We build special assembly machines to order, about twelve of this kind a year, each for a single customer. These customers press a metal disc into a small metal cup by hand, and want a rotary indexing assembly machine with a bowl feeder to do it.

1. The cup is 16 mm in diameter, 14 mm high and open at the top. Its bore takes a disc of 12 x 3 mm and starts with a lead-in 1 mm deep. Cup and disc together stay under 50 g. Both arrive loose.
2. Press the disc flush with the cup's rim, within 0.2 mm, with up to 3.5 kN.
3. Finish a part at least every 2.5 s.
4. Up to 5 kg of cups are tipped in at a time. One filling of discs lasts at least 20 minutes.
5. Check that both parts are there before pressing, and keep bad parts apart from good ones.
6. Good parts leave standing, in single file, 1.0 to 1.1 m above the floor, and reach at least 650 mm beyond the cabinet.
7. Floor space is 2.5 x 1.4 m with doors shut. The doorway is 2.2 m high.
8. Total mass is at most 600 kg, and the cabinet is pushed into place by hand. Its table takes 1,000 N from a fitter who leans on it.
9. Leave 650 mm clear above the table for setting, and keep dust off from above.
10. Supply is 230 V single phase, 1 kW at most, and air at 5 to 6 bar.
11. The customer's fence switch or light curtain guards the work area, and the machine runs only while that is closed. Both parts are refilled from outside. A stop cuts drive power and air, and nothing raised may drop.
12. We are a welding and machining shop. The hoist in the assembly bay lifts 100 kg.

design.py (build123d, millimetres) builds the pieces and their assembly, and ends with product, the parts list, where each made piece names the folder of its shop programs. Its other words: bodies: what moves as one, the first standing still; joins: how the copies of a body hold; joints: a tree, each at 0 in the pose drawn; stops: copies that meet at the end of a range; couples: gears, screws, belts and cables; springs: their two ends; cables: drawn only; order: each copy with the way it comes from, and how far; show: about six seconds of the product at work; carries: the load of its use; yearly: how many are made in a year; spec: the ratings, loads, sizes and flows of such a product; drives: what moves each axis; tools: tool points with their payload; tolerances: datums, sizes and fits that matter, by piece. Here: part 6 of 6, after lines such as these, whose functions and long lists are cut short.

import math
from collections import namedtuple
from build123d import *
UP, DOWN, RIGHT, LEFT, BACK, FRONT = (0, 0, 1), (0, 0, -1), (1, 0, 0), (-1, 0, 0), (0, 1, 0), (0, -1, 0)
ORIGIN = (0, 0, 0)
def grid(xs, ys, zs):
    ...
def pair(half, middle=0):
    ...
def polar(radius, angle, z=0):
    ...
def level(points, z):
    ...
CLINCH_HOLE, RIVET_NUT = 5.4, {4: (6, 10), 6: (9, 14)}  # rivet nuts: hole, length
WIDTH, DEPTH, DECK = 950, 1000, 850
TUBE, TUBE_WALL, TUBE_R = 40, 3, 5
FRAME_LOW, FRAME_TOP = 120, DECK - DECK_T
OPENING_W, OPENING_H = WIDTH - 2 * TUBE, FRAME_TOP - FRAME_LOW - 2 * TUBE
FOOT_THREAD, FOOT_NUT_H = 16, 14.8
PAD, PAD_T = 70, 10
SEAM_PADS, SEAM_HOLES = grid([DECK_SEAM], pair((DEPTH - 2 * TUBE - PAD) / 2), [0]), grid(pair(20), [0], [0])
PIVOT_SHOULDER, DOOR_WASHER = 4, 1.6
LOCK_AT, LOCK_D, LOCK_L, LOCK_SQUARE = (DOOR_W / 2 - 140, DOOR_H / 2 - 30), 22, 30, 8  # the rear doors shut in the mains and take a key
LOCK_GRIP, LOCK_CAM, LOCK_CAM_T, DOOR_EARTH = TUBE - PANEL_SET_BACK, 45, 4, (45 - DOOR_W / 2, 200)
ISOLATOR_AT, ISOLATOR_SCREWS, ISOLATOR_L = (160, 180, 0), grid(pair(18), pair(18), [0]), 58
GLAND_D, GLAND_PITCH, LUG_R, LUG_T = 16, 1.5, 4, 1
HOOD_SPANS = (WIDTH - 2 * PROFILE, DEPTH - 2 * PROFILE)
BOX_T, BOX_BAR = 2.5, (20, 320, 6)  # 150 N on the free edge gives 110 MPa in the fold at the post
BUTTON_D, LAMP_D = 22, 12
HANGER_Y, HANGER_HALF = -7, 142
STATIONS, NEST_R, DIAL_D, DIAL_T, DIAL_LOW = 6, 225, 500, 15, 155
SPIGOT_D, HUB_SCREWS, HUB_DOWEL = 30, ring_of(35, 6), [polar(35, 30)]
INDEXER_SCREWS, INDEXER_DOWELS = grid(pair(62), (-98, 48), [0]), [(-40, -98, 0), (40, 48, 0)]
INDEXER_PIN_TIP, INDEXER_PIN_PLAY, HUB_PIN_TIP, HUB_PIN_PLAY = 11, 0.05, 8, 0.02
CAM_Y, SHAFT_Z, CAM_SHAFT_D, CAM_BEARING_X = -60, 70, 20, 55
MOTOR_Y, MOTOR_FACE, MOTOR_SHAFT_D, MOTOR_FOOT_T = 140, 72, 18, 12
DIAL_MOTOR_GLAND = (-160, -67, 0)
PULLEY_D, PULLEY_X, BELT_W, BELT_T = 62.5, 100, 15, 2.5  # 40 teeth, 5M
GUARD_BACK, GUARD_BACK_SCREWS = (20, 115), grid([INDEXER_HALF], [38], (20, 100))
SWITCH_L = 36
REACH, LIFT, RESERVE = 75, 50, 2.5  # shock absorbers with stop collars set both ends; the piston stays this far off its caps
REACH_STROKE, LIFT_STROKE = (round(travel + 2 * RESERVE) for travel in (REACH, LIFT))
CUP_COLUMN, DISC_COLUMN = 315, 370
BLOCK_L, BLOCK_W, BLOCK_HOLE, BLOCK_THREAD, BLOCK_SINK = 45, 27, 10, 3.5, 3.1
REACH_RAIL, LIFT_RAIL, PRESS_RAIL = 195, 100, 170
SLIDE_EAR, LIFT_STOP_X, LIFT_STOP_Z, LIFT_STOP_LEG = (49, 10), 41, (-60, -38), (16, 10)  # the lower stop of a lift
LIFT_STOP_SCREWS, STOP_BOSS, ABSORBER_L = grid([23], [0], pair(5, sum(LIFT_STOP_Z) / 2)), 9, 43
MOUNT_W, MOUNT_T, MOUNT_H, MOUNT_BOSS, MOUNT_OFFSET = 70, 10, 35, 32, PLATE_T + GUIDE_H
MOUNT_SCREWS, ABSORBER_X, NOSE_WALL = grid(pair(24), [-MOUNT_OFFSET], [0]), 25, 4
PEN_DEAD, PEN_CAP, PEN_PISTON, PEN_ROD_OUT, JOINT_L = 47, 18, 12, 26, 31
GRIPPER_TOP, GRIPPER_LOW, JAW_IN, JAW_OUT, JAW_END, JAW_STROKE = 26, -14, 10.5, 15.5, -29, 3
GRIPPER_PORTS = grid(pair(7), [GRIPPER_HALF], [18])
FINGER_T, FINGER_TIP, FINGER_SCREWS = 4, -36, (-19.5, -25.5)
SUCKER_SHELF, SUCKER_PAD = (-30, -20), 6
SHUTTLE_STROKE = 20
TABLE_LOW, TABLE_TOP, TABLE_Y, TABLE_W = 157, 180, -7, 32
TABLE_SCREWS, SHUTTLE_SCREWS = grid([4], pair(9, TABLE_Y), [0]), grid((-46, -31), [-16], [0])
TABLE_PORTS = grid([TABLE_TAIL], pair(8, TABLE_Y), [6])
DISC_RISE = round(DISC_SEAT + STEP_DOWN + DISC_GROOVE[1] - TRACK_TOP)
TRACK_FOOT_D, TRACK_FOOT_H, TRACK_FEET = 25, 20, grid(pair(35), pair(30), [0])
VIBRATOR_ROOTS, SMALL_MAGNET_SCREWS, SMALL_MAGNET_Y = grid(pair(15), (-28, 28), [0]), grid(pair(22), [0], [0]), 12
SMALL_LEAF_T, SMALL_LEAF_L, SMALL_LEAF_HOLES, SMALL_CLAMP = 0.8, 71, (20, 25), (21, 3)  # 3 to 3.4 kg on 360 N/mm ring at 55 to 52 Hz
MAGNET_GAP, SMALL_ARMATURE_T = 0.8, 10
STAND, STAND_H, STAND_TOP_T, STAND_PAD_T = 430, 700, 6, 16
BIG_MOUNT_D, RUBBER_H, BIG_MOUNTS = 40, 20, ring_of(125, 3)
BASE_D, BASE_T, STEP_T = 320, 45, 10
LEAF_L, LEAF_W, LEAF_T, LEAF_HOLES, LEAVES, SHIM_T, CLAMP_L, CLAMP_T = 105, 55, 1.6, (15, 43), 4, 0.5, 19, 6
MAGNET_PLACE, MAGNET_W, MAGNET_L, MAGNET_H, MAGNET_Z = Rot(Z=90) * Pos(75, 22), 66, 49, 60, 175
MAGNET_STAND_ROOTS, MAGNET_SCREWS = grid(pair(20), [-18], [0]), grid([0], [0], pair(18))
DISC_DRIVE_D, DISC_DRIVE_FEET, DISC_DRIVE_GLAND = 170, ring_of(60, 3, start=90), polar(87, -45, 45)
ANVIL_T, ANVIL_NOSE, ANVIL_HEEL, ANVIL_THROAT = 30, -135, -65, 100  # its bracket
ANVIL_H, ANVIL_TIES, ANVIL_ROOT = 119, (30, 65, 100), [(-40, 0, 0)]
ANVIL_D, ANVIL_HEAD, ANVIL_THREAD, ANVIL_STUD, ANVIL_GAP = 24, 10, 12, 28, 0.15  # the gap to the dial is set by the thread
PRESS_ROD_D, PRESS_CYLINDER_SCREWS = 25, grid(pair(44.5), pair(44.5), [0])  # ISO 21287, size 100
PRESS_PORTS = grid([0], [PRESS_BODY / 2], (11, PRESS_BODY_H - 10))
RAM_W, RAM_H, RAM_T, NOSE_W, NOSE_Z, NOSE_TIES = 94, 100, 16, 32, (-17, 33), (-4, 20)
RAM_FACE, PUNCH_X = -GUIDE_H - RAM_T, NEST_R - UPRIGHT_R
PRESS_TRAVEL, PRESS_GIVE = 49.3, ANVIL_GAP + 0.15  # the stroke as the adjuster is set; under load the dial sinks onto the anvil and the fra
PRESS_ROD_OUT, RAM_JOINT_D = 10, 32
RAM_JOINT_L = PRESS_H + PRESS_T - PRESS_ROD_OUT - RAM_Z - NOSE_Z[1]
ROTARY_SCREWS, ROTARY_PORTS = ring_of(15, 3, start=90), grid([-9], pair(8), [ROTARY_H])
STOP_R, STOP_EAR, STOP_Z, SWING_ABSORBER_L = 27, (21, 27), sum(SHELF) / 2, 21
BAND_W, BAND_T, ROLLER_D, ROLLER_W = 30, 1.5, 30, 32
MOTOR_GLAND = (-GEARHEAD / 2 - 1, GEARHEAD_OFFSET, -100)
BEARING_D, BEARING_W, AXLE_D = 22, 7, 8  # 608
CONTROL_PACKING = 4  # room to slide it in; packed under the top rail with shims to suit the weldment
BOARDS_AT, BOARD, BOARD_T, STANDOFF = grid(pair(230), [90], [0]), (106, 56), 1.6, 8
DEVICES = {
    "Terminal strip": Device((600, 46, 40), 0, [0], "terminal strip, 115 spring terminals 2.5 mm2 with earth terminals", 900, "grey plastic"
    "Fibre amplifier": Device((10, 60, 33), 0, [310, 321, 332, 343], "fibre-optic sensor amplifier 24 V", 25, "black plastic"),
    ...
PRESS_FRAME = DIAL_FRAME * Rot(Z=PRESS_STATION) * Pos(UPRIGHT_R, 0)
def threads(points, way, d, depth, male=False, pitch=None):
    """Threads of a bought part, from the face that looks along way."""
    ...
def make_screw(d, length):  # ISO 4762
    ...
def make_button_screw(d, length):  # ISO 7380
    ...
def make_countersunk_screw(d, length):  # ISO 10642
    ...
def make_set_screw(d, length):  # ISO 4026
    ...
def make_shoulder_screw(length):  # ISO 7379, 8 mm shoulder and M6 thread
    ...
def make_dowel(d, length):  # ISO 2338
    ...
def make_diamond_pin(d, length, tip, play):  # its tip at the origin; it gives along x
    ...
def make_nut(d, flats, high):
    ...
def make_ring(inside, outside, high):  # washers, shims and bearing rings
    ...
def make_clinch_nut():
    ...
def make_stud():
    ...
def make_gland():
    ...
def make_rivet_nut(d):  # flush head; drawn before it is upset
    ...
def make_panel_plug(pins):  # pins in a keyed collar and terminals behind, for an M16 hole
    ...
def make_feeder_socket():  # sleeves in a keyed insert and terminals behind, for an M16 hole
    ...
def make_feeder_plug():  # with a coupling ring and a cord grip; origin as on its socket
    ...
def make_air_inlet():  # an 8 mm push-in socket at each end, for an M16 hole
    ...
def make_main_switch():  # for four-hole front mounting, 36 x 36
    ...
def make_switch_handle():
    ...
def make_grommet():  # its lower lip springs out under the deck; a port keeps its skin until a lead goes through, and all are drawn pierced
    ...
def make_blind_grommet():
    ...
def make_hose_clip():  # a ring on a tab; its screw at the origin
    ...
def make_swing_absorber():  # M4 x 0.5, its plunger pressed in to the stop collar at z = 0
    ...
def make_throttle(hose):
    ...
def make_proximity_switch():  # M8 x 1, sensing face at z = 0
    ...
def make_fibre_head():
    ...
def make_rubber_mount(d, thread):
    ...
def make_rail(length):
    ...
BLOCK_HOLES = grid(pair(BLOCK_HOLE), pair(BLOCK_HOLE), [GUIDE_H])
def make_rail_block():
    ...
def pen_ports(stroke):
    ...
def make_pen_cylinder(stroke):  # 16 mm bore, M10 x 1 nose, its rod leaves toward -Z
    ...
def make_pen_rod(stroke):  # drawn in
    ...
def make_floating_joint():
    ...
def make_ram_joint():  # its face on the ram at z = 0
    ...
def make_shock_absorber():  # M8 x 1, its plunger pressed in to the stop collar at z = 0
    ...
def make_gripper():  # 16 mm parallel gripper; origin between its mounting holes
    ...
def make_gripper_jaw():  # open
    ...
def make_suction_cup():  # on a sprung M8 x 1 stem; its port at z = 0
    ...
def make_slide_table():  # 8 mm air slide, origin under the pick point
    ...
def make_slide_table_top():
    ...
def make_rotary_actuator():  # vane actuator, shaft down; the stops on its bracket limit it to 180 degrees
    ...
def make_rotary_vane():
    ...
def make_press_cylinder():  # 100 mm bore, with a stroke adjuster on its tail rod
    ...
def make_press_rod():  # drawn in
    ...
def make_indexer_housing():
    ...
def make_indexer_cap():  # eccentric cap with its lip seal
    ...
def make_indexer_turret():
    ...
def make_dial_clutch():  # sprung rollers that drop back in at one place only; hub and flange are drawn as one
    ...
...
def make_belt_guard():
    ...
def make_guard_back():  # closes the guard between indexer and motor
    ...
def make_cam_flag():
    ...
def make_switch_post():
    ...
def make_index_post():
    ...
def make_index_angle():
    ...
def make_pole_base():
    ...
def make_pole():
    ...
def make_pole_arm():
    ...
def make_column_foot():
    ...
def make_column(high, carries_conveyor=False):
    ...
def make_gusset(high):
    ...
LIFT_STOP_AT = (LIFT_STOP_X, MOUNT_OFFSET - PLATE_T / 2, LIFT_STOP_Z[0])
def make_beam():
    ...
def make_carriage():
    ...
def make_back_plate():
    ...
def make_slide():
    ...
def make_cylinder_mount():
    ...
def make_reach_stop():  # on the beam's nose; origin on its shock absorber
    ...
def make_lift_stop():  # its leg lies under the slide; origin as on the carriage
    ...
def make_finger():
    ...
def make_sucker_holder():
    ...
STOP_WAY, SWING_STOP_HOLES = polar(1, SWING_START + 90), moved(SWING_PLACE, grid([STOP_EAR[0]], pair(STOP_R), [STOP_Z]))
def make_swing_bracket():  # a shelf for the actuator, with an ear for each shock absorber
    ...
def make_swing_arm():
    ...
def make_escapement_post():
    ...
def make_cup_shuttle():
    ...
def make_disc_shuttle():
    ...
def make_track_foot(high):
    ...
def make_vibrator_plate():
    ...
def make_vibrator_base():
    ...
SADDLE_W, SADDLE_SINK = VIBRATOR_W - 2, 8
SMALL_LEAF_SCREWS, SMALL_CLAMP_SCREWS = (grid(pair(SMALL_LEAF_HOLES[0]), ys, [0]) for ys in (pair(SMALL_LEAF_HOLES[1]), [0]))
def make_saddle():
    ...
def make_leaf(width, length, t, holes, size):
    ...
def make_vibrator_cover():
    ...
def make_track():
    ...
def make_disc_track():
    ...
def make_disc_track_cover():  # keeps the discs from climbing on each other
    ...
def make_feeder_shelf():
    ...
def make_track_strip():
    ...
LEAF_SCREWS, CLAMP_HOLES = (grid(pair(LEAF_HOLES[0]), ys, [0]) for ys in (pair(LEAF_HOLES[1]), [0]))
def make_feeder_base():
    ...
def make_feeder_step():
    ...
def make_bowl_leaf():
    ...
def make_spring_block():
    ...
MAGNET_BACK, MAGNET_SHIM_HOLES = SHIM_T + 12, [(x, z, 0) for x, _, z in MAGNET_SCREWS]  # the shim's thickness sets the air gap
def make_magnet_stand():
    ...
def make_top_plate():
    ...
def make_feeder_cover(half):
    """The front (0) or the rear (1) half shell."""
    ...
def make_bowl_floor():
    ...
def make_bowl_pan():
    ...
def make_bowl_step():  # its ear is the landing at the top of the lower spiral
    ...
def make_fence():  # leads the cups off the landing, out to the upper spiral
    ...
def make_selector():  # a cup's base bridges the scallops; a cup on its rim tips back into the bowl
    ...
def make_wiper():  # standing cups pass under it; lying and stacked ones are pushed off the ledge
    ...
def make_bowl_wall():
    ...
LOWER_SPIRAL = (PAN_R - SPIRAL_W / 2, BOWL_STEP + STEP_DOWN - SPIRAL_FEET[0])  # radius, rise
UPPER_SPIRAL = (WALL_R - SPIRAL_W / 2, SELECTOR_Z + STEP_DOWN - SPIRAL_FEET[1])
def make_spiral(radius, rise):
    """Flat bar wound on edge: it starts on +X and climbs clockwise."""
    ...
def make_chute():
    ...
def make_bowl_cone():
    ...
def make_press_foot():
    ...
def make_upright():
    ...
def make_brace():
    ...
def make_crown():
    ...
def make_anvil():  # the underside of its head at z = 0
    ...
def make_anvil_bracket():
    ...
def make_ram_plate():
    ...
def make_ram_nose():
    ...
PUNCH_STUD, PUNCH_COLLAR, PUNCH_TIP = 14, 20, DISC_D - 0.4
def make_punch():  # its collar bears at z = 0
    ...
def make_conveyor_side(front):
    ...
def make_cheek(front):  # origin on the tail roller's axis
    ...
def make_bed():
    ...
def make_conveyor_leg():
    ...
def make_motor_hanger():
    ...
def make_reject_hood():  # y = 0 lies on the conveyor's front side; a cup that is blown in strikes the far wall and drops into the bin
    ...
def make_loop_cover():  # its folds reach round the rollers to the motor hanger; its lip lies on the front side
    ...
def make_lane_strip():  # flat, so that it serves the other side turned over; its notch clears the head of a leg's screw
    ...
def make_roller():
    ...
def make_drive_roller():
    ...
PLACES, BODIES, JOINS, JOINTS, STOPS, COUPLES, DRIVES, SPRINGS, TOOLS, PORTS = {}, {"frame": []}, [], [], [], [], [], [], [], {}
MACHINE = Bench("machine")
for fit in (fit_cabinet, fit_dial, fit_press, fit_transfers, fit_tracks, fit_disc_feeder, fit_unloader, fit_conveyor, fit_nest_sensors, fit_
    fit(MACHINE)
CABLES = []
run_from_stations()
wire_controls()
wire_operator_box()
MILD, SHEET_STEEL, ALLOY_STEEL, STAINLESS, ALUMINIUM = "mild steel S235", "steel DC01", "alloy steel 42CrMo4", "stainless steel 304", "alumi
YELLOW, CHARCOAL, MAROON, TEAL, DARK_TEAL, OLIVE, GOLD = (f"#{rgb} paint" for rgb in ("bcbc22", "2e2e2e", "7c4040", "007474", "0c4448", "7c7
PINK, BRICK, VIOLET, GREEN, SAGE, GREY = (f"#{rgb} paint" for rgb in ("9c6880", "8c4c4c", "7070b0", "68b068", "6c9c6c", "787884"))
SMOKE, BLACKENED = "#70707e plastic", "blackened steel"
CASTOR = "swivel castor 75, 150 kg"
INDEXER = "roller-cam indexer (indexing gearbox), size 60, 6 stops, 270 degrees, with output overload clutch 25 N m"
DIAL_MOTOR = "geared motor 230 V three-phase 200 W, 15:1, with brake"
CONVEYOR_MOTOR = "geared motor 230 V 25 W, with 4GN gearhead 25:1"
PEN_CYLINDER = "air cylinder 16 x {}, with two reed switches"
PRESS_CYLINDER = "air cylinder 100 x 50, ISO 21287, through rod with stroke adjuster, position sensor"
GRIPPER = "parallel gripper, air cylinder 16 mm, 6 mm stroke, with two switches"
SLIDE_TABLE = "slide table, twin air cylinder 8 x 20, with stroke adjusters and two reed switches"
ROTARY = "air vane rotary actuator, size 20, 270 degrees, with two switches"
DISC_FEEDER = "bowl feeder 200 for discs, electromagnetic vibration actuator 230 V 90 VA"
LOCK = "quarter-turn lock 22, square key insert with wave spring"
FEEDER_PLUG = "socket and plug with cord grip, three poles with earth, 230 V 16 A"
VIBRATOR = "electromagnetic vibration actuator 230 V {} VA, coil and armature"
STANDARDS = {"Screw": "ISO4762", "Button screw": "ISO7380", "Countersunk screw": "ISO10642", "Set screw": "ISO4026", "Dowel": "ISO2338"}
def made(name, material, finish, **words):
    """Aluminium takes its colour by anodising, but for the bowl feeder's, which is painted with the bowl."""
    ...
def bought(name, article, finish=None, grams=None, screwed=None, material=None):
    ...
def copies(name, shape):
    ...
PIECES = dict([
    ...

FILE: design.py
    made("Unloader column", ALUMINIUM, BRICK),
    made("Gusset", ALUMINIUM, PINK),
    made("Tall gusset", ALUMINIUM, PINK),
    made("Beam", ALUMINIUM, PINK),
    made("Carriage", ALUMINIUM, "#2c6c2c paint"),
    made("Back plate", ALUMINIUM, YELLOW),
    made("Slide", ALUMINIUM, BRICK),
    made("Cylinder mount", ALUMINIUM, CHARCOAL, threads=threads([(ABSORBER_X, 0, MOUNT_T)], UP, 8, MOUNT_T, pitch=1)),
    made("Reach stop", ALUMINIUM, CHARCOAL, threads=threads([(0, 0, MOUNT_T)], UP, 8, MOUNT_T, pitch=1)),
    made("Lift stop", ALUMINIUM, CHARCOAL, threads=threads([LIFT_STOP_AT], DOWN, 8, LIFT_STOP_Z[1] - LIFT_STOP_Z[0], pitch=1)),
    made("Finger", ALLOY_STEEL, "#1818b0 paint"),
    made("Sucker holder", ALUMINIUM, CHARCOAL, threads=threads([(0, 0, SUCKER_SHELF[1])], UP, 8, SUCKER_SHELF[1] - SUCKER_SHELF[0], pitch=1)),
    made("Swing bracket", ALUMINIUM, BRICK, threads=threads(SWING_STOP_HOLES, STOP_WAY, 4, STOP_EAR[1] - STOP_EAR[0], pitch=0.5)),
    made("Swing arm", ALUMINIUM, "#1818b0 paint"),
    made("Escapement post", ALUMINIUM, CHARCOAL),
    made("Cup shuttle", ALLOY_STEEL, BLACKENED),
    made("Disc shuttle", ALLOY_STEEL, BLACKENED),
    made("Track foot", ALUMINIUM, "#7878c0 paint"),
    made("Tall track foot", ALUMINIUM, CHARCOAL),
    made("Vibrator plate", MILD, CHARCOAL),
    made("Vibrator base", MILD, GOLD),
    made("Saddle", MILD, GOLD),
    made("Track leaf", "spring steel", GOLD, flexible=True),
    made("Track clamp", MILD, GOLD),
    made("Vibrator cover", SHEET_STEEL, "#806818 paint"),
    made("Track", ALLOY_STEEL, DARK_TEAL),
    made("Track strip", STAINLESS, DARK_TEAL),
    made("Disc track", ALLOY_STEEL, DARK_TEAL),
    made("Disc track cover", ALUMINIUM, DARK_TEAL),
    made("Feeder shelf", ALUMINIUM, CHARCOAL),
    made("Stand leg", MILD, GREY),
    made("Stand rail", MILD, GREY),
    made("Stand top", MILD, GREY, threads=threads([ORIGIN], UP, GLAND_D, STAND_TOP_T, pitch=GLAND_PITCH)),
    made("Stand pad", MILD, GREY, threads=threads([ORIGIN], DOWN, FOOT_THREAD, STAND_PAD_T)),
    made("Feeder base", MILD, GREEN),
    made("Feeder step", MILD, GREY, threads=threads([(0, 0, STEP_T)], UP, GLAND_D, STEP_T, pitch=GLAND_PITCH)),
    made("Spring block", MILD, BLACKENED),
    made("Bowl leaf", "spring steel", BLACKENED),
    made("Leaf spacer", STAINLESS, "stainless steel"),
    made("Leaf clamp", MILD, BLACKENED),
    made("Magnet stand", MILD, BLACKENED),
    made("Magnet shim", STAINLESS, "stainless steel"),
    made("Top plate", ALUMINIUM, GREEN),
    made("Feeder cover", SHEET_STEEL, GREEN),
    made("Rear feeder cover", SHEET_STEEL, GREEN),
    made("Bowl floor", STAINLESS, GREEN),
    made("Bowl pan", STAINLESS, GREEN),
    made("Bowl step", STAINLESS, GREEN),
    made("Bowl wall", STAINLESS, GREEN),
    made("Lower spiral", STAINLESS, GREEN),
    made("Upper spiral", STAINLESS, GREEN),
    made("Fence", STAINLESS, GREEN),
    made("Selector", STAINLESS, GREEN),
    made("Wiper", STAINLESS, GREEN),
    made("Chute", STAINLESS, GREEN),
    made("Bowl cone", ALUMINIUM, GREEN),
    made("Press foot", MILD, SAGE),
    made("Upright", MILD, SAGE),
    made("Brace", MILD, SAGE),
    made("Crown", MILD, "#7c7c7c paint"),
    made("Anvil bracket", MILD, VIOLET, threads=threads([(PUNCH_X, 0, ANVIL_H)], UP, ANVIL_THREAD, ANVIL_H - ANVIL_THROAT)),
    made("Anvil", ALLOY_STEEL, BLACKENED, threads=threads([(0, 0, ANVIL_STUD)], UP, ANVIL_THREAD, ANVIL_STUD - 3, True)),
    made("Ram plate", MILD, BLACKENED),
    made("Ram nose", MILD, BLACKENED, threads=threads([(PUNCH_X, 0, NOSE_Z[0])], DOWN, 10, 17)),
    made("Punch", ALLOY_STEEL, BLACKENED, threads=threads([(0, 0, PUNCH_STUD)], UP, 10, PUNCH_STUD - 3, True)),
    made("Bed", ALUMINIUM, CHARCOAL),
    made("Front side", ALUMINIUM, BRICK),
    made("Back side", ALUMINIUM, BRICK),
    made("Front cheek", ALUMINIUM, CHARCOAL),
    made("Back cheek", ALUMINIUM, CHARCOAL),
    made("Conveyor leg", ALUMINIUM, "#606060 paint"),
    made("Motor hanger", ALUMINIUM, BRICK),
    made("Roller", ALUMINIUM, CHARCOAL),
    made("Drive roller", ALUMINIUM, CHARCOAL),
    made("Reject hood", "PA12", "#8c4c4c plastic"),
    made("Loop cover", SHEET_STEEL, BRICK),
    made("Lane strip", STAINLESS, "stainless steel"),
    bought("Castor plate", CASTOR, "#a09860 paint", 250),
    bought("Castor fork", CASTOR, "#a09860 paint", 240),
    bought("Castor wheel", CASTOR, "#c01414 plastic", 200),
    bought("Cabinet foot", "levelling foot M16 x 140, pad 95", YELLOW, 800, threads([(0, 0, 150)], UP, FOOT_THREAD, 118, True)),
    bought("Stand foot", "levelling foot M16 x 115, pad 85", "#38a848 paint", 520, threads([(0, 0, 140)], UP, FOOT_THREAD, 68, True)),
    bought("Door catch", "push-to-open magnet catch, 3 mm release stroke", "black plastic", 20),
    bought("Lock body", LOCK, "chrome", 55, threads([(0, 0, LOCK_L)], UP, LOCK_D, LOCK_L, True, 1)),
    bought("Lock insert", LOCK, "chrome", 25, threads([(0, 0, LOCK_GRIP + LOCK_CAM_T - 0.2)], UP, 6, 13.8)),
    bought("Lock cam", "cam 45 for a quarter-turn lock", "zinc steel", 28),
    bought("Packing", "stack of shim washers 6.4 x 18, 4 thick", "steel", 7),
    bought("Earth bar", "earth bar with ten screw terminals", "brass", 85),
    bought("Filter", "fan filter cassette 120 with mat", "black plastic", 50),
    bought("Front glazing strip", "rubber clip-in glazing strip for 6 mm sheet in an 8 mm slot, 888 long", "black rubber", 15, None, "rubber"),
    bought("Side glazing strip", "rubber clip-in glazing strip for 6 mm sheet in an 8 mm slot, 938 long", "black rubber", 16, None, "rubber"),
    bought("Door pivot", "shoulder screw 8 x 4, M6", BLACKENED, 8, threads([(0, 0, -PIVOT_SHOULDER)], UP, 6, 8, True)),
    bought("Axle screw 40", "shoulder screw 8 x 40, M6", BLACKENED, 22, threads([(0, 0, -40)], UP, 6, 8, True)),
    bought("Axle screw 34", "shoulder screw 8 x 34, M6", BLACKENED, 20, threads([(0, 0, -34)], UP, 6, 8, True)),
    bought("Nylon washer", "NYLON M8"),
    bought("Earth lug", "ring terminal M4 for the earth wire", "brass", 0.3),
    bought("Shim", "shim washer 8 x 12 x 1", "steel", 0.5),
    bought("Bearing spacer", "spacer sleeve 8.2 x 12 x 18", "steel", 8),
    bought("Bearing inner ring", "BEARING 608"),
    bought("Bearing outer ring", "BEARING 608"),
    bought("Washer M8", "ISO7089 M8"),
    bought("Washer M12", "ISO7089 M12"),
    bought("Thin nut M12", "ISO4035 M12"),
    bought("Nose nut", "cylinder mounting nut M10 x 1, 14 across flats", "zinc steel", 3, threads([ORIGIN], DOWN, 10, 4, pitch=1)),
    bought("Rivet nut M4", "blind rivet nut M4, flush head", "zinc steel", 1, threads([ORIGIN], UP, 4, RIVET_NUT[4][1])),
    bought("Rivet nut M6", "blind rivet nut M6, flush head", "zinc steel", 3, threads([ORIGIN], UP, 6, RIVET_NUT[6][1])),
    bought("Hose clip", "screw-on cable clip for a 27 mm bundle", "black plastic", 3),
    bought("Swing absorber", "shock absorber M4 x 0.5, 0.3 J", BLACKENED, 2, threads([(0, 0, -0.5)], UP, 4, SWING_ABSORBER_L - 1, True, 0.5)),
    bought("Nut M4x0.5", "lock nut M4 x 0.5, 6 across flats", "zinc steel", 0.3, threads([ORIGIN], DOWN, 4, 2, pitch=0.5)),
    bought("Nut M16", "ISO4032 M16"),
    bought("Nut M4", "ISO4032 M4"),
    bought("Thin nut M5", "ISO4035 M5"),
    bought("Nut M8x1", "ISO4035 M8x1"),
    bought("Clinch nut", "CLINCH M4"),
    bought("Stud", "STUD M4x10"),
    bought("Standoff", "STANDOFF M3x8"),
    bought("Diamond pin 6x24", "dowel pin 6 p6 x 24, hardened and ground, with a diamond tip of 5.95", "steel", 4),
    bought("Diamond pin 8x20", "dowel pin 8 p6 x 20, hardened and ground, with a diamond tip of 7.98", "steel", 6),
    bought("Gland", "GLAND M16", "black plastic"),
    bought("Gland nut", "gland lock nut M16 x 1.5", "black plastic", 2, threads([ORIGIN], DOWN, GLAND_D, 5, pitch=GLAND_PITCH)),
    bought("Main switch", "two-pole main switch 230 V 20 A, front mounting", "dark grey plastic", 150, threads(ISOLATOR_SCREWS, DOWN, 4, 10)),
    bought("Switch handle", "padlockable rotary handle with escutcheon 64 x 64", "#c0281e plastic", 45),
    bought("Air inlet", "bulkhead push-in union for 8 mm air tube", "brass", 35, threads([ORIGIN], UP, GLAND_D, 8, True, GLAND_PITCH)),
    bought("Guard socket", "five-pole panel connector, 24 V, for a fence switch or light curtain", "black plastic", 15, threads([ORIGIN], UP, GLAND_D, 8, True, GLAND_PITCH)),
    bought("Mains inlet", "mains inlet plug, three poles with earth, panel mounting, 230 V 16 A", "black plastic", 15, threads([ORIGIN], UP, GLAND_D, 8, True, GLAND_PITCH)),

    bought("Feeder socket", FEEDER_PLUG, "black plastic", 15, threads([ORIGIN], UP, GLAND_D, 8, True, GLAND_PITCH)),
    bought("Feeder plug", FEEDER_PLUG, "black plastic", 20),
    bought("Grommet", "rubber cable grommet 36 with a sealing membrane for 14 leads", "black rubber", 6, None, "rubber"),
    bought("Blind grommet", "rubber blind grommet 25", "black rubber", 4, None, "rubber"),
    bought("Cable frame", "rubber edge grommet strip", "black rubber", 25, None, "rubber"),
    bought("Corner bracket", "die-cast corner bracket for 30 x 30 profile", "#a01010 paint", 30),
    bought("Slot nut", "slot nut M6 for an 8 mm slot", "zinc steel", 8, threads([(0, 0, -0.5)], UP, 6, 6.5)),
    bought("Fan", "fan 120 x 38 with finger guard, 24 V 6 W", "black plastic", 280),
    bought("DIN rail", "DIN rail 35 x 7.5", "zinc steel", 250),
    bought("Wire duct", "slotted wire duct 30 x 50", "grey plastic", 180),
    bought("Valve island", "valve island: eleven 5/2 valves with two solenoids, a double 3/2 valve, six pilot checks, a regulator and an ejector with vacuum check, blow-off valve and vacuum switch, 24 V 1 W each", "light grey plastic", 2100),
    bought("Air unit", "air service unit: lockable valve, filter-regulator, monitored twin dump valve 24 V with soft start, pressure switch", "dark grey plastic", 1100),
    bought("Touch screen", "touch screen 10 inch, 24 V 12 W", "#005a5a plastic", 1000),
    bought("Push button", "push button 22 mm, 24 V", "#006868 plastic", 30, threads([(0, 0, 0)], UP, BUTTON_D, 14, True, 1)),
    bought("Stop button", "emergency stop button 22 mm, two break contacts, 24 V", "#c0281e plastic", 45, threads([(0, 0, 0)], UP, BUTTON_D, 14, True, 1)),
    bought("Lamp", "indicator lamp 12 mm, LED 24 V", "black plastic", 8, threads([(0, 0, 0)], UP, LAMP_D, 14, True, 1)),
    bought("Button nut", "ring nut M22 x 1", "black plastic", 2, threads([ORIGIN], DOWN, BUTTON_D, 5, pitch=1)),
    bought("Lamp nut", "ring nut M12 x 1", "black plastic", 1, threads([ORIGIN], DOWN, LAMP_D, 3, pitch=1)),
    bought("Indexer housing", INDEXER, CHARCOAL, 12500, threads(INDEXER_SCREWS, DOWN, 8, 20) + threads(GUARD_BACK_SCREWS, RIGHT, 4, 10)),
    bought("Indexer cap", INDEXER, CHARCOAL, 150),
    bought("Indexer turret", INDEXER, "steel", 1300),
    bought("Overload clutch", INDEXER, "steel", 1200, threads(level(HUB_SCREWS, DIAL_LOW), UP, 8, 12)),
    bought("Indexer camshaft", INDEXER, "#b0a040 paint", 1300),
    bought("Turret bearing", INDEXER, "steel", 220),
    bought("Camshaft bearing", INDEXER, "steel", 125),
    bought("Dial motor", DIAL_MOTOR, CHARCOAL, 7300, threads([DIAL_MOTOR_GLAND], LEFT, GLAND_D, 10, pitch=GLAND_PITCH)),
    bought("Dial motor shaft", DIAL_MOTOR, "steel", 200),
    bought("Motor pulley", "timing pulley 40-5M-15, bore 18", "aluminium", 190, threads([(20, 0, -15)], RIGHT, 5, 8.3)),
    bought("Limiter pulley", "timing pulley 40-5M-15 with torque limiter 12 N m, bore 20", "steel", 480, threads([(20, 0, -15)], RIGHT, 5, 7.3)),
    bought("Toothed belt", "toothed belt 600-5M-15", "black rubber", 35),
    bought("Conveyor belt", "endless polyurethane belt 30 x 1.5", "black rubber", 110),
    bought("Conveyor motor", CONVEYOR_MOTOR, "#14607c paint", 2200, threads([MOTOR_GLAND], LEFT, GLAND_D, 10, pitch=GLAND_PITCH)),
    bought("Conveyor motor shaft", CONVEYOR_MOTOR, "steel", 45),
    bought("Proximity switch", "inductive proximity switch M8 x 1, 24 V", "steel", 15, threads([(0, 0, -0.5)], UP, 8, SWITCH_L - 4.5, True, 1)),
    bought("Photo switch", "photoelectric sensor M8 x 1 with background suppression, 24 V", "steel", 15, threads([(0, 0, -0.5)], UP, 8, SWITCH_L - 4.5, True, 1)),
    bought("Fibre head", "fibre-optic sensor head M4", "steel", 1.5, threads([ORIGIN], UP, 4, 6, True)),
    bought("Reach rail", "profile rail MGN12 x 195", "steel", 127),
    bought("Lift rail", "profile rail MGN12 x 100", "steel", 65),
    bought("Press rail", "profile rail MGN12 x 170", "steel", 110),
    bought("Rail block", "linear guide block MGN12H, recirculating balls", "steel", 54, threads(BLOCK_HOLES, UP, 3, BLOCK_THREAD)),
    bought("Cylinder 16x80", PEN_CYLINDER.format(REACH_STROKE), "#20b030 paint", 88, threads([ORIGIN], UP, 10, 8, True, 1) + threads(pen_ports(REACH_STROKE), BACK, 5, 5)),
    bought("Piston rod 80", PEN_CYLINDER.format(REACH_STROKE), "steel", 26, threads([(0, 0, -PEN_ROD_OUT)], DOWN, 5, 15, True)),
    bought("Cylinder 16x55", PEN_CYLINDER.format(LIFT_STROKE), "#50b878 paint", 73, threads([ORIGIN], UP, 10, 8, True, 1) + threads(pen_ports(LIFT_STROKE), BACK, 5, 5)),
    bought("Piston rod 55", PEN_CYLINDER.format(LIFT_STROKE), "steel", 21, threads([(0, 0, -PEN_ROD_OUT)], DOWN, 5, 15, True)),
    bought("Floating joint", "floating joint M5", BLACKENED, 25, threads([ORIGIN], UP, 5, 8, True) + threads([(0, 0, JOINT_L)], UP, 5, 12)),
    bought("Ram joint", "floating joint M12, 5 kN", BLACKENED, 230, threads([(0, 0, RAM_JOINT_L + 18)], UP, 12, 18, True) + threads([ORIGIN], DOWN, 12, 22)),
    bought("Shock absorber", "shock absorber M8 x 1 with stop collar", "#88b888 paint", 13, threads([(0, 0, ABSORBER_L - 5)], UP, 8, ABSORBER_L - 10, True, 1)),
    bought("Throttle 4", "air elbow M5 with throttle, for 4 mm tube", "black plastic", 4, threads([ORIGIN], UP, 5, 4, True)),
    bought("Throttle 8", "air elbow with throttle, for 8 mm tube", "black plastic", 25, threads([ORIGIN], UP, 10, 8, True, 1)),
    bought("Gripper", GRIPPER, "#88b888 paint", 100, threads(GRIPPER_PORTS, BACK, 5, 5)),
    bought("Gripper jaw", GRIPPER, "steel", 8, threads(grid([JAW_OUT], [0], FINGER_SCREWS), RIGHT, 3, JAW_OUT - JAW_IN)),
    bought("Suction cup", "suction cup 10 on a sprung stem M8 x 1", "black rubber", 18, threads([ORIGIN], UP, 8, 36, True, 1) + threads([ORIGIN], UP, 5, 5)),
    bought("Slide table", SLIDE_TABLE, VIOLET, 100, threads(TABLE_PORTS, LEFT, 5, 5)),
    bought("Slide table top", SLIDE_TABLE, VIOLET, 50, threads(level(SHUTTLE_SCREWS, TABLE_TOP - TABLE_LOW), UP, 3, 6.5)),
    bought("Rotary actuator", ROTARY, BRICK, 90, threads(ROTARY_SCREWS, DOWN, 3, 7) + threads(ROTARY_PORTS, UP, 5, 5)),
    bought("Rotary vane", ROTARY, "steel", 15),
    bought("Press cylinder", PRESS_CYLINDER, "#98a018 paint", 2700, threads(PRESS_CYLINDER_SCREWS, DOWN, 10, 20) + threads(PRESS_PORTS, BACK, 10, 9, pitch=1)),
    bought("Press rod", PRESS_CYLINDER, BLACKENED, 2900, threads([(0, 0, -PRESS_ROD_OUT)], DOWN, 12, 24)),
    bought("Reject nozzle", "air nozzle M3 with needle throttle, for 4 mm tube", "brass", 3, threads([ORIGIN], UP, 3, 3, True)),
    bought("Reject bin", "small parts bin", "#1414c0 plastic", 80),
    bought("Disc drive", DISC_FEEDER, CHARCOAL, 9000, threads(DISC_DRIVE_FEET, DOWN, 6, 12) + threads([DISC_DRIVE_GLAND], polar(1, -45), GLAND_D, 10, pitch=GLAND_PITCH)),
    bought("Disc bowl", DISC_FEEDER, "stainless steel", 2000),
    bought("Big rubber mount", "rubber mount 40 x 20, M8", "#68b068 rubber", 65, threads([(0, 0, RUBBER_H + 10)], UP, 8, 10, True) + threads([ORIGIN], DOWN, 8, 13)),
    bought("Track magnet", VIBRATOR.format(30), CHARCOAL, 330),
    bought("Track armature", VIBRATOR.format(30), "steel", 85, threads(SMALL_MAGNET_SCREWS, UP, 4, SMALL_ARMATURE_T)),
    bought("Bowl magnet", VIBRATOR.format(250), CHARCOAL, 1200, threads(MAGNET_SCREWS, BACK, 6, 11)),
    bought("Bowl armature", VIBRATOR.format(250), "steel", 880, threads(ARMATURE_SCREWS, UP, 8, 18)),
    *[bought(name, device.bought + ", with DIN rail clip", device.finish, device.grams) for name, device in DEVICES.items()],
    *[bought(name, f"{STANDARDS[kind]} {size}", BLACKENED) for name in PLACES for kind, _, size in [name.rpartition(" ")] if kind in STANDARDS],
])

if __name__ == "__main__":
    assembly = Compound(children=[
        *copies("Bottom door rail", make_door_rail(False)),  # Bottom door rail
        *copies("Top door rail", make_door_rail(True)),  # Top door rail
        *copies("Side rail", make_plain_tube(DEPTH, True)),  # Side rail
        *copies("Cross rail", make_cross_rail()),  # Cross rail
        *copies("Leg", make_plain_tube(OPENING_H)),  # Leg
        *copies("Corner plate", make_corner_plate()),  # Corner plate
        *copies("Deck pad", make_pad(PAD, PAD_T, 10)),  # Deck pad
        *copies("Seam pad", make_pad(PAD, PAD_T, 10, SEAM_HOLES)),  # Seam pad
        *copies("Floor", make_floor()),  # Floor
        *copies("Side panel", make_side_panel()),  # Side panel
        *copies("Service panel", make_side_panel(True)),  # Service panel
        *copies("Panel packing", make_panel_packing()),  # Panel packing
        *copies("Door", make_door()),  # Door
        *copies("Left rear door", make_door(1)),  # Left rear door
        *copies("Right rear door", make_door(-1)),  # Right rear door
        *copies("Deck", make_deck()),  # Deck
        *copies("Deck wing", make_deck_wing()),  # Deck wing
        *copies("Control plate", make_control_plate()),  # Control plate
        *copies("Valve board", make_valve_board()),  # Valve board
        *copies("Hood post", make_hood_post()),  # Hood post
        *copies("Hood front rail", make_hood_rail(HOOD_SPANS[0])),  # Hood front rail
        *copies("Hood side rail", make_hood_rail(HOOD_SPANS[1])),  # Hood side rail
        *copies("Hood front panel", make_band_panel(HOOD_SPANS[0])),  # Hood front panel
        *copies("Hood side panel", make_band_panel(HOOD_SPANS[1])),  # Hood side panel
        *copies("Roof", make_roof()),  # Roof
        *copies("Operator box", make_operator_box()),  # Operator box
        *copies("Box lid", make_box_lid()),  # Box lid
        *copies("Box bar", make_leaf(*BOX_BAR, grid([0], pair(HANGER_HALF), [0]), 6)),  # Box bar
        *copies("Dial", make_dial()),  # Dial
        *copies("Nest", make_nest()),  # Nest
        *copies("Belt guard", make_belt_guard()),  # Belt guard
        *copies("Guard back", make_guard_back()),  # Guard back
        *copies("Cam flag", make_cam_flag()),  # Cam flag
        *copies("Switch post", make_switch_post()),  # Switch post
        *copies("Index post", make_index_post()),  # Index post
        *copies("Index angle", make_index_angle()),  # Index angle
        *copies("Pole base", make_pole_base()),  # Pole base
        *copies("Pole", make_pole()),  # Pole
        *copies("Pole arm", make_pole_arm()),  # Pole arm
        *copies("Column foot", make_column_foot()),  # Column foot
        *copies("Cup column", make_column(CUP_COLUMN)),  # Cup column
        *copies("Disc column", make_column(DISC_COLUMN)),  # Disc column
        *copies("Unloader column", make_column(CUP_COLUMN, True)),  # Unloader column
        *copies("Gusset", make_gusset(CUP_COLUMN)),  # Gusset
        *copies("Tall gusset", make_gusset(DISC_COLUMN)),  # Tall gusset
        *copies("Beam", make_beam()),  # Beam
        *copies("Carriage", make_carriage()),  # Carriage
        *copies("Back plate", make_back_plate()),  # Back plate
        *copies("Slide", make_slide()),  # Slide
        *copies("Cylinder mount", make_cylinder_mount()),  # Cylinder mount
        *copies("Reach stop", make_reach_stop()),  # Reach stop
        *copies("Lift stop", make_lift_stop()),  # Lift stop
        *copies("Finger", make_finger()),  # Finger
        *copies("Sucker holder", make_sucker_holder()),  # Sucker holder
        *copies("Swing bracket", make_swing_bracket()),  # Swing bracket
        *copies("Swing arm", make_swing_arm()),  # Swing arm
        *copies("Escapement post", make_escapement_post()),  # Escapement post
        *copies("Cup shuttle", make_cup_shuttle()),  # Cup shuttle
        *copies("Disc shuttle", make_disc_shuttle()),  # Disc shuttle
        *copies("Track foot", make_track_foot(TRACK_FOOT_H)),  # Track foot
        *copies("Tall track foot", make_track_foot(TRACK_FOOT_H + DISC_RISE)),  # Tall track foot
        *copies("Vibrator plate", make_vibrator_plate()),  # Vibrator plate
        *copies("Vibrator base", make_vibrator_base()),  # Vibrator base
        *copies("Saddle", make_saddle()),  # Saddle
        *copies("Track leaf", make_leaf(SADDLE_W, SMALL_LEAF_L, SMALL_LEAF_T, SMALL_LEAF_SCREWS, 5)),  # Track leaf
        *copies("Track clamp", make_leaf(SADDLE_W, *SMALL_CLAMP, SMALL_CLAMP_SCREWS, 5)),  # Track clamp
        *copies("Vibrator cover", make_vibrator_cover()),  # Vibrator cover
        *copies("Track", make_track()),  # Track
        *copies("Track strip", make_track_strip()),  # Track strip
        *copies("Disc track", make_disc_track()),  # Disc track
        *copies("Disc track cover", make_disc_track_cover()),  # Disc track cover
        *copies("Feeder shelf", make_feeder_shelf()),  # Feeder shelf
        *copies("Stand leg", make_plain_tube(STAND_H - STAND_TOP_T - FRAME_LOW)),  # Stand leg
        *copies("Stand rail", make_plain_tube(STAND - 2 * TUBE)),  # Stand rail
        *copies("Stand top", make_stand_top()),  # Stand top
        *copies("Stand pad", make_pad(TUBE - 2, STAND_PAD_T, FOOT_THREAD)),  # Stand pad
        *copies("Feeder base", make_feeder_base()),  # Feeder base
        *copies("Feeder step", make_feeder_step()),  # Feeder step
        *copies("Spring block", make_spring_block()),  # Spring block
        *copies("Bowl leaf", make_bowl_leaf()),  # Bowl leaf
        *copies("Leaf spacer", make_leaf(LEAF_W, CLAMP_L, SHIM_T, CLAMP_HOLES, 8)),  # Leaf spacer
        *copies("Leaf clamp", make_leaf(LEAF_W, CLAMP_L, CLAMP_T, CLAMP_HOLES, 8)),  # Leaf clamp
        *copies("Magnet stand", make_magnet_stand()),  # Magnet stand
        *copies("Magnet shim", make_leaf(MAGNET_W, MAGNET_H, SHIM_T, MAGNET_SHIM_HOLES, 6)),  # Magnet shim
        *copies("Top plate", make_top_plate()),  # Top plate
        *copies("Feeder cover", make_feeder_cover(0)),  # Feeder cover
        *copies("Rear feeder cover", make_feeder_cover(1)),  # Rear feeder cover
        *copies("Bowl floor", make_bowl_floor()),  # Bowl floor
        *copies("Bowl pan", make_bowl_pan()),  # Bowl pan
        *copies("Bowl step", make_bowl_step()),  # Bowl step
        *copies("Bowl wall", make_bowl_wall()),  # Bowl wall
        *copies("Lower spiral", make_spiral(*LOWER_SPIRAL)),  # Lower spiral
        *copies("Upper spiral", make_spiral(*UPPER_SPIRAL)),  # Upper spiral
        *copies("Fence", make_fence()),  # Fence
        *copies("Selector", make_selector()),  # Selector
        *copies("Wiper", make_wiper()),  # Wiper
        *copies("Chute", make_chute()),  # Chute
        *copies("Bowl cone", make_bowl_cone()),  # Bowl cone
        *copies("Press foot", make_press_foot()),  # Press foot
        *copies("Upright", make_upright()),  # Upright
        *copies("Brace", make_brace()),  # Brace
        *copies("Crown", make_crown()),  # Crown
        *copies("Anvil bracket", make_anvil_bracket()),  # Anvil bracket
        *copies("Anvil", make_anvil()),  # Anvil
        *copies("Ram plate", make_ram_plate()),  # Ram plate
        *copies("Ram nose", make_ram_nose()),  # Ram nose
        *copies("Punch", make_punch()),  # Punch
        *copies("Bed", make_bed()),  # Bed
        *copies("Front side", make_conveyor_side(True)),  # Front side
        *copies("Back side", make_conveyor_side(False)),  # Back side
        *copies("Front cheek", make_cheek(True)),  # Front cheek
        *copies("Back cheek", make_cheek(False)),  # Back cheek
        *copies("Conveyor leg", make_conveyor_leg()),  # Conveyor leg
        *copies("Motor hanger", make_motor_hanger()),  # Motor hanger
        *copies("Roller", make_roller()),  # Roller
        *copies("Drive roller", make_drive_roller()),  # Drive roller
        *copies("Reject hood", make_reject_hood()),  # Reject hood
        *copies("Loop cover", make_loop_cover()),  # Loop cover
        *copies("Lane strip", make_lane_strip()),  # Lane strip
        *copies("Castor plate", make_castor_plate()),  # Castor plate
        *copies("Castor fork", make_castor_fork()),  # Castor fork
        *copies("Castor wheel", make_castor_wheel()),  # Castor wheel
        *copies("Cabinet foot", make_cabinet_foot()),  # Cabinet foot
        *copies("Stand foot", make_stand_foot()),  # Stand foot
        *copies("Door catch", make_door_catch()),  # Door catch
        *copies("Lock body", make_lock_body()),  # Lock body
        *copies("Lock insert", make_lock_insert()),  # Lock insert
        *copies("Lock cam", make_lock_cam()),  # Lock cam
        *copies("Packing", make_ring(6.4, 18, CONTROL_PACKING)),  # Packing
        *copies("Earth bar", make_earth_bar()),  # Earth bar
        *copies("Filter", make_filter()),  # Filter
        *copies("Front glazing strip", make_glazing_strip(HOOD_SPANS[0])),  # Front glazing strip
        *copies("Side glazing strip", make_glazing_strip(HOOD_SPANS[1])),  # Side glazing strip
        *copies("Door pivot", make_shoulder_screw(PIVOT_SHOULDER)),  # Door pivot
        *copies("Axle screw 40", make_shoulder_screw(40)),  # Axle screw 40
        *copies("Axle screw 34", make_shoulder_screw(34)),  # Axle screw 34
        *copies("Nylon washer", make_ring(8.4, 16, DOOR_WASHER)),  # Nylon washer
        *copies("Earth lug", make_ring(4.3, 2 * LUG_R, LUG_T)),  # Earth lug
        *copies("Shim", make_ring(8.1, 12, 1)),  # Shim
        *copies("Bearing spacer", make_ring(8.2, 12, ROLLER_W - 2 * BEARING_W)),  # Bearing spacer
        *copies("Bearing inner ring", make_ring(AXLE_D, 12.5, BEARING_W)),  # Bearing inner ring
        *copies("Bearing outer ring", make_ring(13.1, BEARING_D, BEARING_W)),  # Bearing outer ring
        *copies("Washer M8", make_ring(8.4, 16, 1.6)),  # Washer M8
        *copies("Washer M12", make_ring(13, 24, 2.5)),  # Washer M12
        *copies("Thin nut M12", make_nut(12, 18, 6)),  # Thin nut M12
        *copies("Nose nut", make_nut(10, 14, 4)),  # Nose nut
        *copies("Rivet nut M4", make_rivet_nut(4)),  # Rivet nut M4
        *copies("Rivet nut M6", make_rivet_nut(6)),  # Rivet nut M6
        *copies("Hose clip", make_hose_clip()),  # Hose clip
        *copies("Swing absorber", make_swing_absorber()),  # Swing absorber
        *copies("Nut M4x0.5", make_nut(4, 6, 2)),  # Nut M4x0.5
        *copies("Nut M16", make_nut(FOOT_THREAD, 24, FOOT_NUT_H)),  # Nut M16
        *copies("Nut M4", make_nut(4, 7, 3.2)),  # Nut M4
        *copies("Thin nut M5", make_nut(5, 8, 2.5)),  # Thin nut M5
        *copies("Nut M8x1", make_nut(8, 13, 4)),  # Nut M8x1
        *copies("Clinch nut", make_clinch_nut()),  # Clinch nut
        *copies("Stud", make_stud()),  # Stud
        *copies("Standoff", make_ring(3, 4.2, STANDOFF)),  # Standoff
        *copies("Diamond pin 6x24", make_diamond_pin(6, 24, INDEXER_PIN_TIP, INDEXER_PIN_PLAY)),  # Diamond pin 6x24
        *copies("Diamond pin 8x20", make_diamond_pin(8, 20, HUB_PIN_TIP, HUB_PIN_PLAY)),  # Diamond pin 8x20
        *copies("Gland", make_gland()),  # Gland
        *copies("Gland nut", make_nut(GLAND_D, 20, 5)),  # Gland nut
        *copies("Main switch", make_main_switch()),  # Main switch
        *copies("Switch handle", make_switch_handle()),  # Switch handle
        *copies("Air inlet", make_air_inlet()),  # Air inlet
        *copies("Guard socket", make_panel_plug(5)),  # Guard socket
        *copies("Mains inlet", make_panel_plug(3)),  # Mains inlet
        *copies("Feeder socket", make_feeder_socket()),  # Feeder socket
        *copies("Feeder plug", make_feeder_plug()),  # Feeder plug
        *copies("Grommet", make_grommet()),  # Grommet
        *copies("Blind grommet", make_blind_grommet()),  # Blind grommet
        *copies("Cable frame", make_cable_frame()),  # Cable frame
        *copies("Corner bracket", make_corner_bracket()),  # Corner bracket
        *copies("Slot nut", make_slot_nut()),  # Slot nut
        *copies("Fan", make_fan()),  # Fan
        *copies("DIN rail", make_din_rail()),  # DIN rail
        *copies("Wire duct", make_duct()),  # Wire duct
        *copies("Valve island", make_valve_island()),  # Valve island
        *copies("Air unit", make_air_unit()),  # Air unit
        *copies("Touch screen", make_touch_screen()),  # Touch screen
        *copies("Push button", make_panel_device(BUTTON_D, BUTTON_FACE, 40)),  # Push button
        *copies("Stop button", make_panel_device(BUTTON_D, STOP_FACE, 40)),  # Stop button
        *copies("Lamp", make_panel_device(LAMP_D, LAMP_FACE, 30)),  # Lamp
        *copies("Button nut", make_nut(BUTTON_D, 26, 5)),  # Button nut
        *copies("Lamp nut", make_nut(LAMP_D, 15, 3)),  # Lamp nut
        *copies("Indexer housing", make_indexer_housing()),  # Indexer housing
        *copies("Indexer cap", make_indexer_cap()),  # Indexer cap
        *copies("Indexer turret", make_indexer_turret()),  # Indexer turret
        *copies("Overload clutch", make_dial_clutch()),  # Overload clutch
        *copies("Indexer camshaft", make_indexer_camshaft()),  # Indexer camshaft
        *copies("Turret bearing", make_ring(35, 62, 18)),  # Turret bearing
        *copies("Camshaft bearing", make_ring(CAM_SHAFT_D, 47, 15)),  # Camshaft bearing
        *copies("Dial motor", make_dial_motor()),  # Dial motor
        *copies("Dial motor shaft", make_dial_motor_shaft()),  # Dial motor shaft
        *copies("Motor pulley", make_pulley(MOTOR_SHAFT_D)),  # Motor pulley
        *copies("Limiter pulley", make_pulley(CAM_SHAFT_D)),  # Limiter pulley
        *copies("Toothed belt", make_belt(DRIVE_WHEELS, BELT_T, BELT_W)),  # Toothed belt
        *copies("Conveyor belt", make_belt(CONVEYOR_WHEELS, BAND_T, BAND_W)),  # Conveyor belt
        *copies("Conveyor motor", make_conveyor_motor()),  # Conveyor motor
        *copies("Conveyor motor shaft", make_conveyor_motor_shaft()),  # Conveyor motor shaft
        *copies("Proximity switch", make_proximity_switch()),  # Proximity switch
        *copies("Photo switch", make_proximity_switch()),  # Photo switch
        *copies("Fibre head", make_fibre_head()),  # Fibre head
        *copies("Reach rail", make_rail(REACH_RAIL)),  # Reach rail
        *copies("Lift rail", make_rail(LIFT_RAIL)),  # Lift rail
        *copies("Press rail", make_rail(PRESS_RAIL)),  # Press rail
        *copies("Rail block", make_rail_block()),  # Rail block
        *copies("Cylinder 16x80", make_pen_cylinder(REACH_STROKE)),  # Cylinder 16x80
        *copies("Piston rod 80", make_pen_rod(REACH_STROKE)),  # Piston rod 80
        *copies("Cylinder 16x55", make_pen_cylinder(LIFT_STROKE)),  # Cylinder 16x55
        *copies("Piston rod 55", make_pen_rod(LIFT_STROKE)),  # Piston rod 55
        *copies("Floating joint", make_floating_joint()),  # Floating joint
        *copies("Ram joint", make_ram_joint()),  # Ram joint
        *copies("Shock absorber", make_shock_absorber()),  # Shock absorber
        *copies("Throttle 4", make_throttle(4)),  # Throttle 4
        *copies("Throttle 8", make_throttle(8)),  # Throttle 8
        *copies("Gripper", make_gripper()),  # Gripper
        *copies("Gripper jaw", make_gripper_jaw()),  # Gripper jaw
        *copies("Suction cup", make_suction_cup()),  # Suction cup
        *copies("Slide table", make_slide_table()),  # Slide table
        *copies("Slide table top", make_slide_table_top()),  # Slide table top
        *copies("Rotary actuator", make_rotary_actuator()),  # Rotary actuator
        *copies("Rotary vane", make_rotary_vane()),  # Rotary vane
        *copies("Press cylinder", make_press_cylinder()),  # Press cylinder
        *copies("Press rod", make_press_rod()),  # Press rod
        *copies("Reject nozzle", make_nozzle()),  # Reject nozzle
        *copies("Reject bin", make_bin()),  # Reject bin
        *copies("Disc drive", make_disc_drive()),  # Disc drive
        *copies("Disc bowl", make_disc_bowl()),  # Disc bowl
        *copies("Big rubber mount", make_rubber_mount(BIG_MOUNT_D, 8)),  # Big rubber mount
        *copies("Track magnet", make_track_magnet()),  # Track magnet
        *copies("Track armature", make_track_armature()),  # Track armature
        *copies("Bowl magnet", make_bowl_magnet()),  # Bowl magnet
        *copies("Bowl armature", make_bowl_armature()),  # Bowl armature
        *copies("Terminal strip", make_device(*DEVICES["Terminal strip"].size)),  # Terminal strip
        *copies("Fibre amplifier", make_device(*DEVICES["Fibre amplifier"].size)),  # Fibre amplifier
        *copies("Residual current breaker", make_device(*DEVICES["Residual current breaker"].size)),  # Residual current breaker
        *copies("Breaker", make_device(*DEVICES["Breaker"].size)),  # Breaker
        *copies("Power supply", make_device(*DEVICES["Power supply"].size)),  # Power supply
        *copies("Safety relay", make_device(*DEVICES["Safety relay"].size)),  # Safety relay
        *copies("Contactor", make_device(*DEVICES["Contactor"].size)),  # Contactor
        *copies("Feeder controller", make_device(*DEVICES["Feeder controller"].size)),  # Feeder controller
        *copies("PLC", make_device(*DEVICES["PLC"].size)),  # PLC
        *copies("Inverter", make_device(*DEVICES["Inverter"].size)),  # Inverter
        *copies("Speed controller", make_device(*DEVICES["Speed controller"].size)),  # Speed controller
        *copies("Button screw M3x6", make_button_screw(3, 6)),  # Button screw M3x6
        *copies("Button screw M3x12", make_button_screw(3, 12)),  # Button screw M3x12
        *copies("Button screw M4x6", make_button_screw(4, 6)),  # Button screw M4x6
        *copies("Button screw M4x8", make_button_screw(4, 8)),  # Button screw M4x8
        *copies("Button screw M4x10", make_button_screw(4, 10)),  # Button screw M4x10
        *copies("Button screw M4x12", make_button_screw(4, 12)),  # Button screw M4x12
        *copies("Button screw M5x12", make_button_screw(5, 12)),  # Button screw M5x12
        *copies("Button screw M6x12", make_button_screw(6, 12)),  # Button screw M6x12
        *copies("Button screw M6x16", make_button_screw(6, 16)),  # Button screw M6x16
        *copies("Button screw M6x20", make_button_screw(6, 20)),  # Button screw M6x20
        *copies("Button screw M8x20", make_button_screw(8, 20)),  # Button screw M8x20
        *copies("Countersunk screw M8x30", make_countersunk_screw(8, 30)),  # Countersunk screw M8x30
        *copies("Countersunk screw M10x25", make_countersunk_screw(10, 25)),  # Countersunk screw M10x25
        *copies("Dowel 5x20", make_dowel(5, 20)),  # Dowel 5x20
        *copies("Dowel 6x16", make_dowel(6, 16)),  # Dowel 6x16
        *copies("Dowel 6x24", make_dowel(6, 24)),  # Dowel 6x24
        *copies("Screw M3x6", make_screw(3, 6)),  # Screw M3x6
        *copies("Screw M3x8", make_screw(3, 8)),  # Screw M3x8
        *copies("Screw M3x10", make_screw(3, 10)),  # Screw M3x10
        *copies("Screw M3x12", make_screw(3, 12)),  # Screw M3x12
        *copies("Screw M3x16", make_screw(3, 16)),  # Screw M3x16
        *copies("Screw M4x10", make_screw(4, 10)),  # Screw M4x10
        *copies("Screw M4x12", make_screw(4, 12)),  # Screw M4x12
        *copies("Screw M4x16", make_screw(4, 16)),  # Screw M4x16
        *copies("Screw M4x20", make_screw(4, 20)),  # Screw M4x20
        *copies("Screw M4x30", make_screw(4, 30)),  # Screw M4x30
        *copies("Screw M4x35", make_screw(4, 35)),  # Screw M4x35
        *copies("Screw M4x45", make_screw(4, 45)),  # Screw M4x45
        *copies("Screw M4x50", make_screw(4, 50)),  # Screw M4x50
        *copies("Screw M4x55", make_screw(4, 55)),  # Screw M4x55
        *copies("Screw M5x12", make_screw(5, 12)),  # Screw M5x12
        *copies("Screw M5x16", make_screw(5, 16)),  # Screw M5x16
        *copies("Screw M5x20", make_screw(5, 20)),  # Screw M5x20
        *copies("Screw M5x25", make_screw(5, 25)),  # Screw M5x25
        *copies("Screw M5x60", make_screw(5, 60)),  # Screw M5x60
        *copies("Screw M6x20", make_screw(6, 20)),  # Screw M6x20

        *copies("Screw M6x25", make_screw(6, 25)),  # Screw M6x25
        *copies("Screw M6x45", make_screw(6, 45)),  # Screw M6x45
        *copies("Screw M6x55", make_screw(6, 55)),  # Screw M6x55
        *copies("Screw M8x16", make_screw(8, 16)),  # Screw M8x16
        *copies("Screw M8x20", make_screw(8, 20)),  # Screw M8x20
        *copies("Screw M8x25", make_screw(8, 25)),  # Screw M8x25
        *copies("Screw M8x30", make_screw(8, 30)),  # Screw M8x30
        *copies("Screw M8x55", make_screw(8, 55)),  # Screw M8x55
        *copies("Screw M8x70", make_screw(8, 70)),  # Screw M8x70
        *copies("Screw M10x25", make_screw(10, 25)),  # Screw M10x25
        *copies("Screw M12x40", make_screw(12, 40)),  # Screw M12x40
        *copies("Screw M12x55", make_screw(12, 55)),  # Screw M12x55
        *copies("Set screw M4x8", make_set_screw(4, 8)),  # Set screw M4x8
        *copies("Set screw M4x10", make_set_screw(4, 10)),  # Set screw M4x10
        *copies("Set screw M5x8", make_set_screw(5, 8)),  # Set screw M5x8
        *copies("Set screw M5x12", make_set_screw(5, 12)),  # Set screw M5x12
    ])


def inside(place, point):
    return [round(v, 2) for v in (place * Pos(point)).position]


def shaken(side):
    return {"bowl": 0.25 * side, "disc bowl": 0.25 * side, "track": 0.3 * side, "disc track": 0.3 * side}


product = {
    "name": "Rotary indexing assembly machine with bowl feeder",
    "yearly": 12,
    "pieces": PIECES,
    "bodies": BODIES,
    "joins": JOINS,
    "joints": JOINTS,
    "stops": STOPS,
    "couples": COUPLES,
    "springs": SPRINGS,
    "drives": DRIVES,
    "tools": TOOLS,
    "cables": CABLES,
    "order": MACHINE.steps,
    "show": [
        {"move": {"unloader jaw 1": 2.5, "unloader jaw 2": 2.5, "cup reach": -REACH, "cup escapement": SHUTTLE_STROKE, "disc escapement": SHUTTLE_STROKE, "conveyor": 120, **shaken(1)}, "seconds": 0.7},
        {"move": {"unloader lift": -LIFT, "cup lift": LIFT, "disc lift": LIFT, "conveyor": 240, **shaken(-1)}, "seconds": 0.6},
        {"move": {"cup jaw 1": 2.5, "cup jaw 2": 2.5, "conveyor": 280}, "seconds": 0.2},
        {"move": {"cup lift": 0, "disc lift": 0, "unloader swing": 180, "conveyor": 420, **shaken(1)}, "seconds": 0.7},
        {"move": {"dial": 360 / STATIONS, "cup reach": 0, "disc reach": REACH, "cup escapement": 0, "disc escapement": 0, "unloader lift": 0, **shaken(-1)}, "seconds": 1.2},
        {"move": {"unloader jaw 1": 0, "unloader jaw 2": 0}, "seconds": 0.2},
        {"move": {"cup lift": LIFT, "disc lift": LIFT, "press": PRESS_TRAVEL, "unloader lift": -LIFT, **shaken(1)}, "seconds": 0.8},
        {"move": {"cup jaw 1": 0, "cup jaw 2": 0, "conveyor": 460}, "seconds": 0.2},
        {"move": {"cup lift": 0, "disc lift": 0, "press": 0, "unloader swing": 0, "conveyor": 620, **shaken(-1)}, "seconds": 0.8},
        {"move": {"disc reach": 0, "unloader lift": 0, "conveyor": 740, **shaken(0)}, "seconds": 0.6},
    ],
    "carries": [{"on": ["Deck-1"], "newtons": 1000}],
    "tolerances": {  # with one dowel in and the screws tight, the reamer goes through both pieces for the other
        "together": [["Deck", "Press foot"], ["Deck", "Column foot"], ["Deck wing", "Column foot"], ["Cup column", "Column foot"], ["Disc column", "Column foot"],
                     ["Unloader column", "Column foot"], ["Cup column", "Beam"], ["Disc column", "Beam"], ["Unloader column", "Back plate"], ["Dial", "Nest"]],
    },
    "spec": {
        "grams": 455000,
        "volts": 230,
        "watts": 1000,
        "flows": [
            {"of": "air", "bar": 6, "in": inside(PLACES["Throttle 8"][1], (20, 0, 12)), "out": inside(PLACES["Press cylinder"][0], (0, 44, 99)), "bore": 3},
            {"of": "air", "bar": 6, "in": inside(PLACES["Reject nozzle"][0], (0, 0, 12)), "out": inside(PLACES["Reject nozzle"][0], (0, -5, 4)), "bore": 1},
        ],
        # The load on the anvil returns through upright and crown, not through the cabinet
        "loads": [{"joint": "press", "newtons": 3500}, {"on": "Anvil-1", "newtons": 3500, "way": list(DOWN), "at": list((PRESS_FRAME * Pos(PUNCH_X, 0, DIAL_LOW - ANVIL_GAP)).position)}, {"on": "Bowl cone-1", "newtons": 50, "way": list(DOWN)}],
    },
}
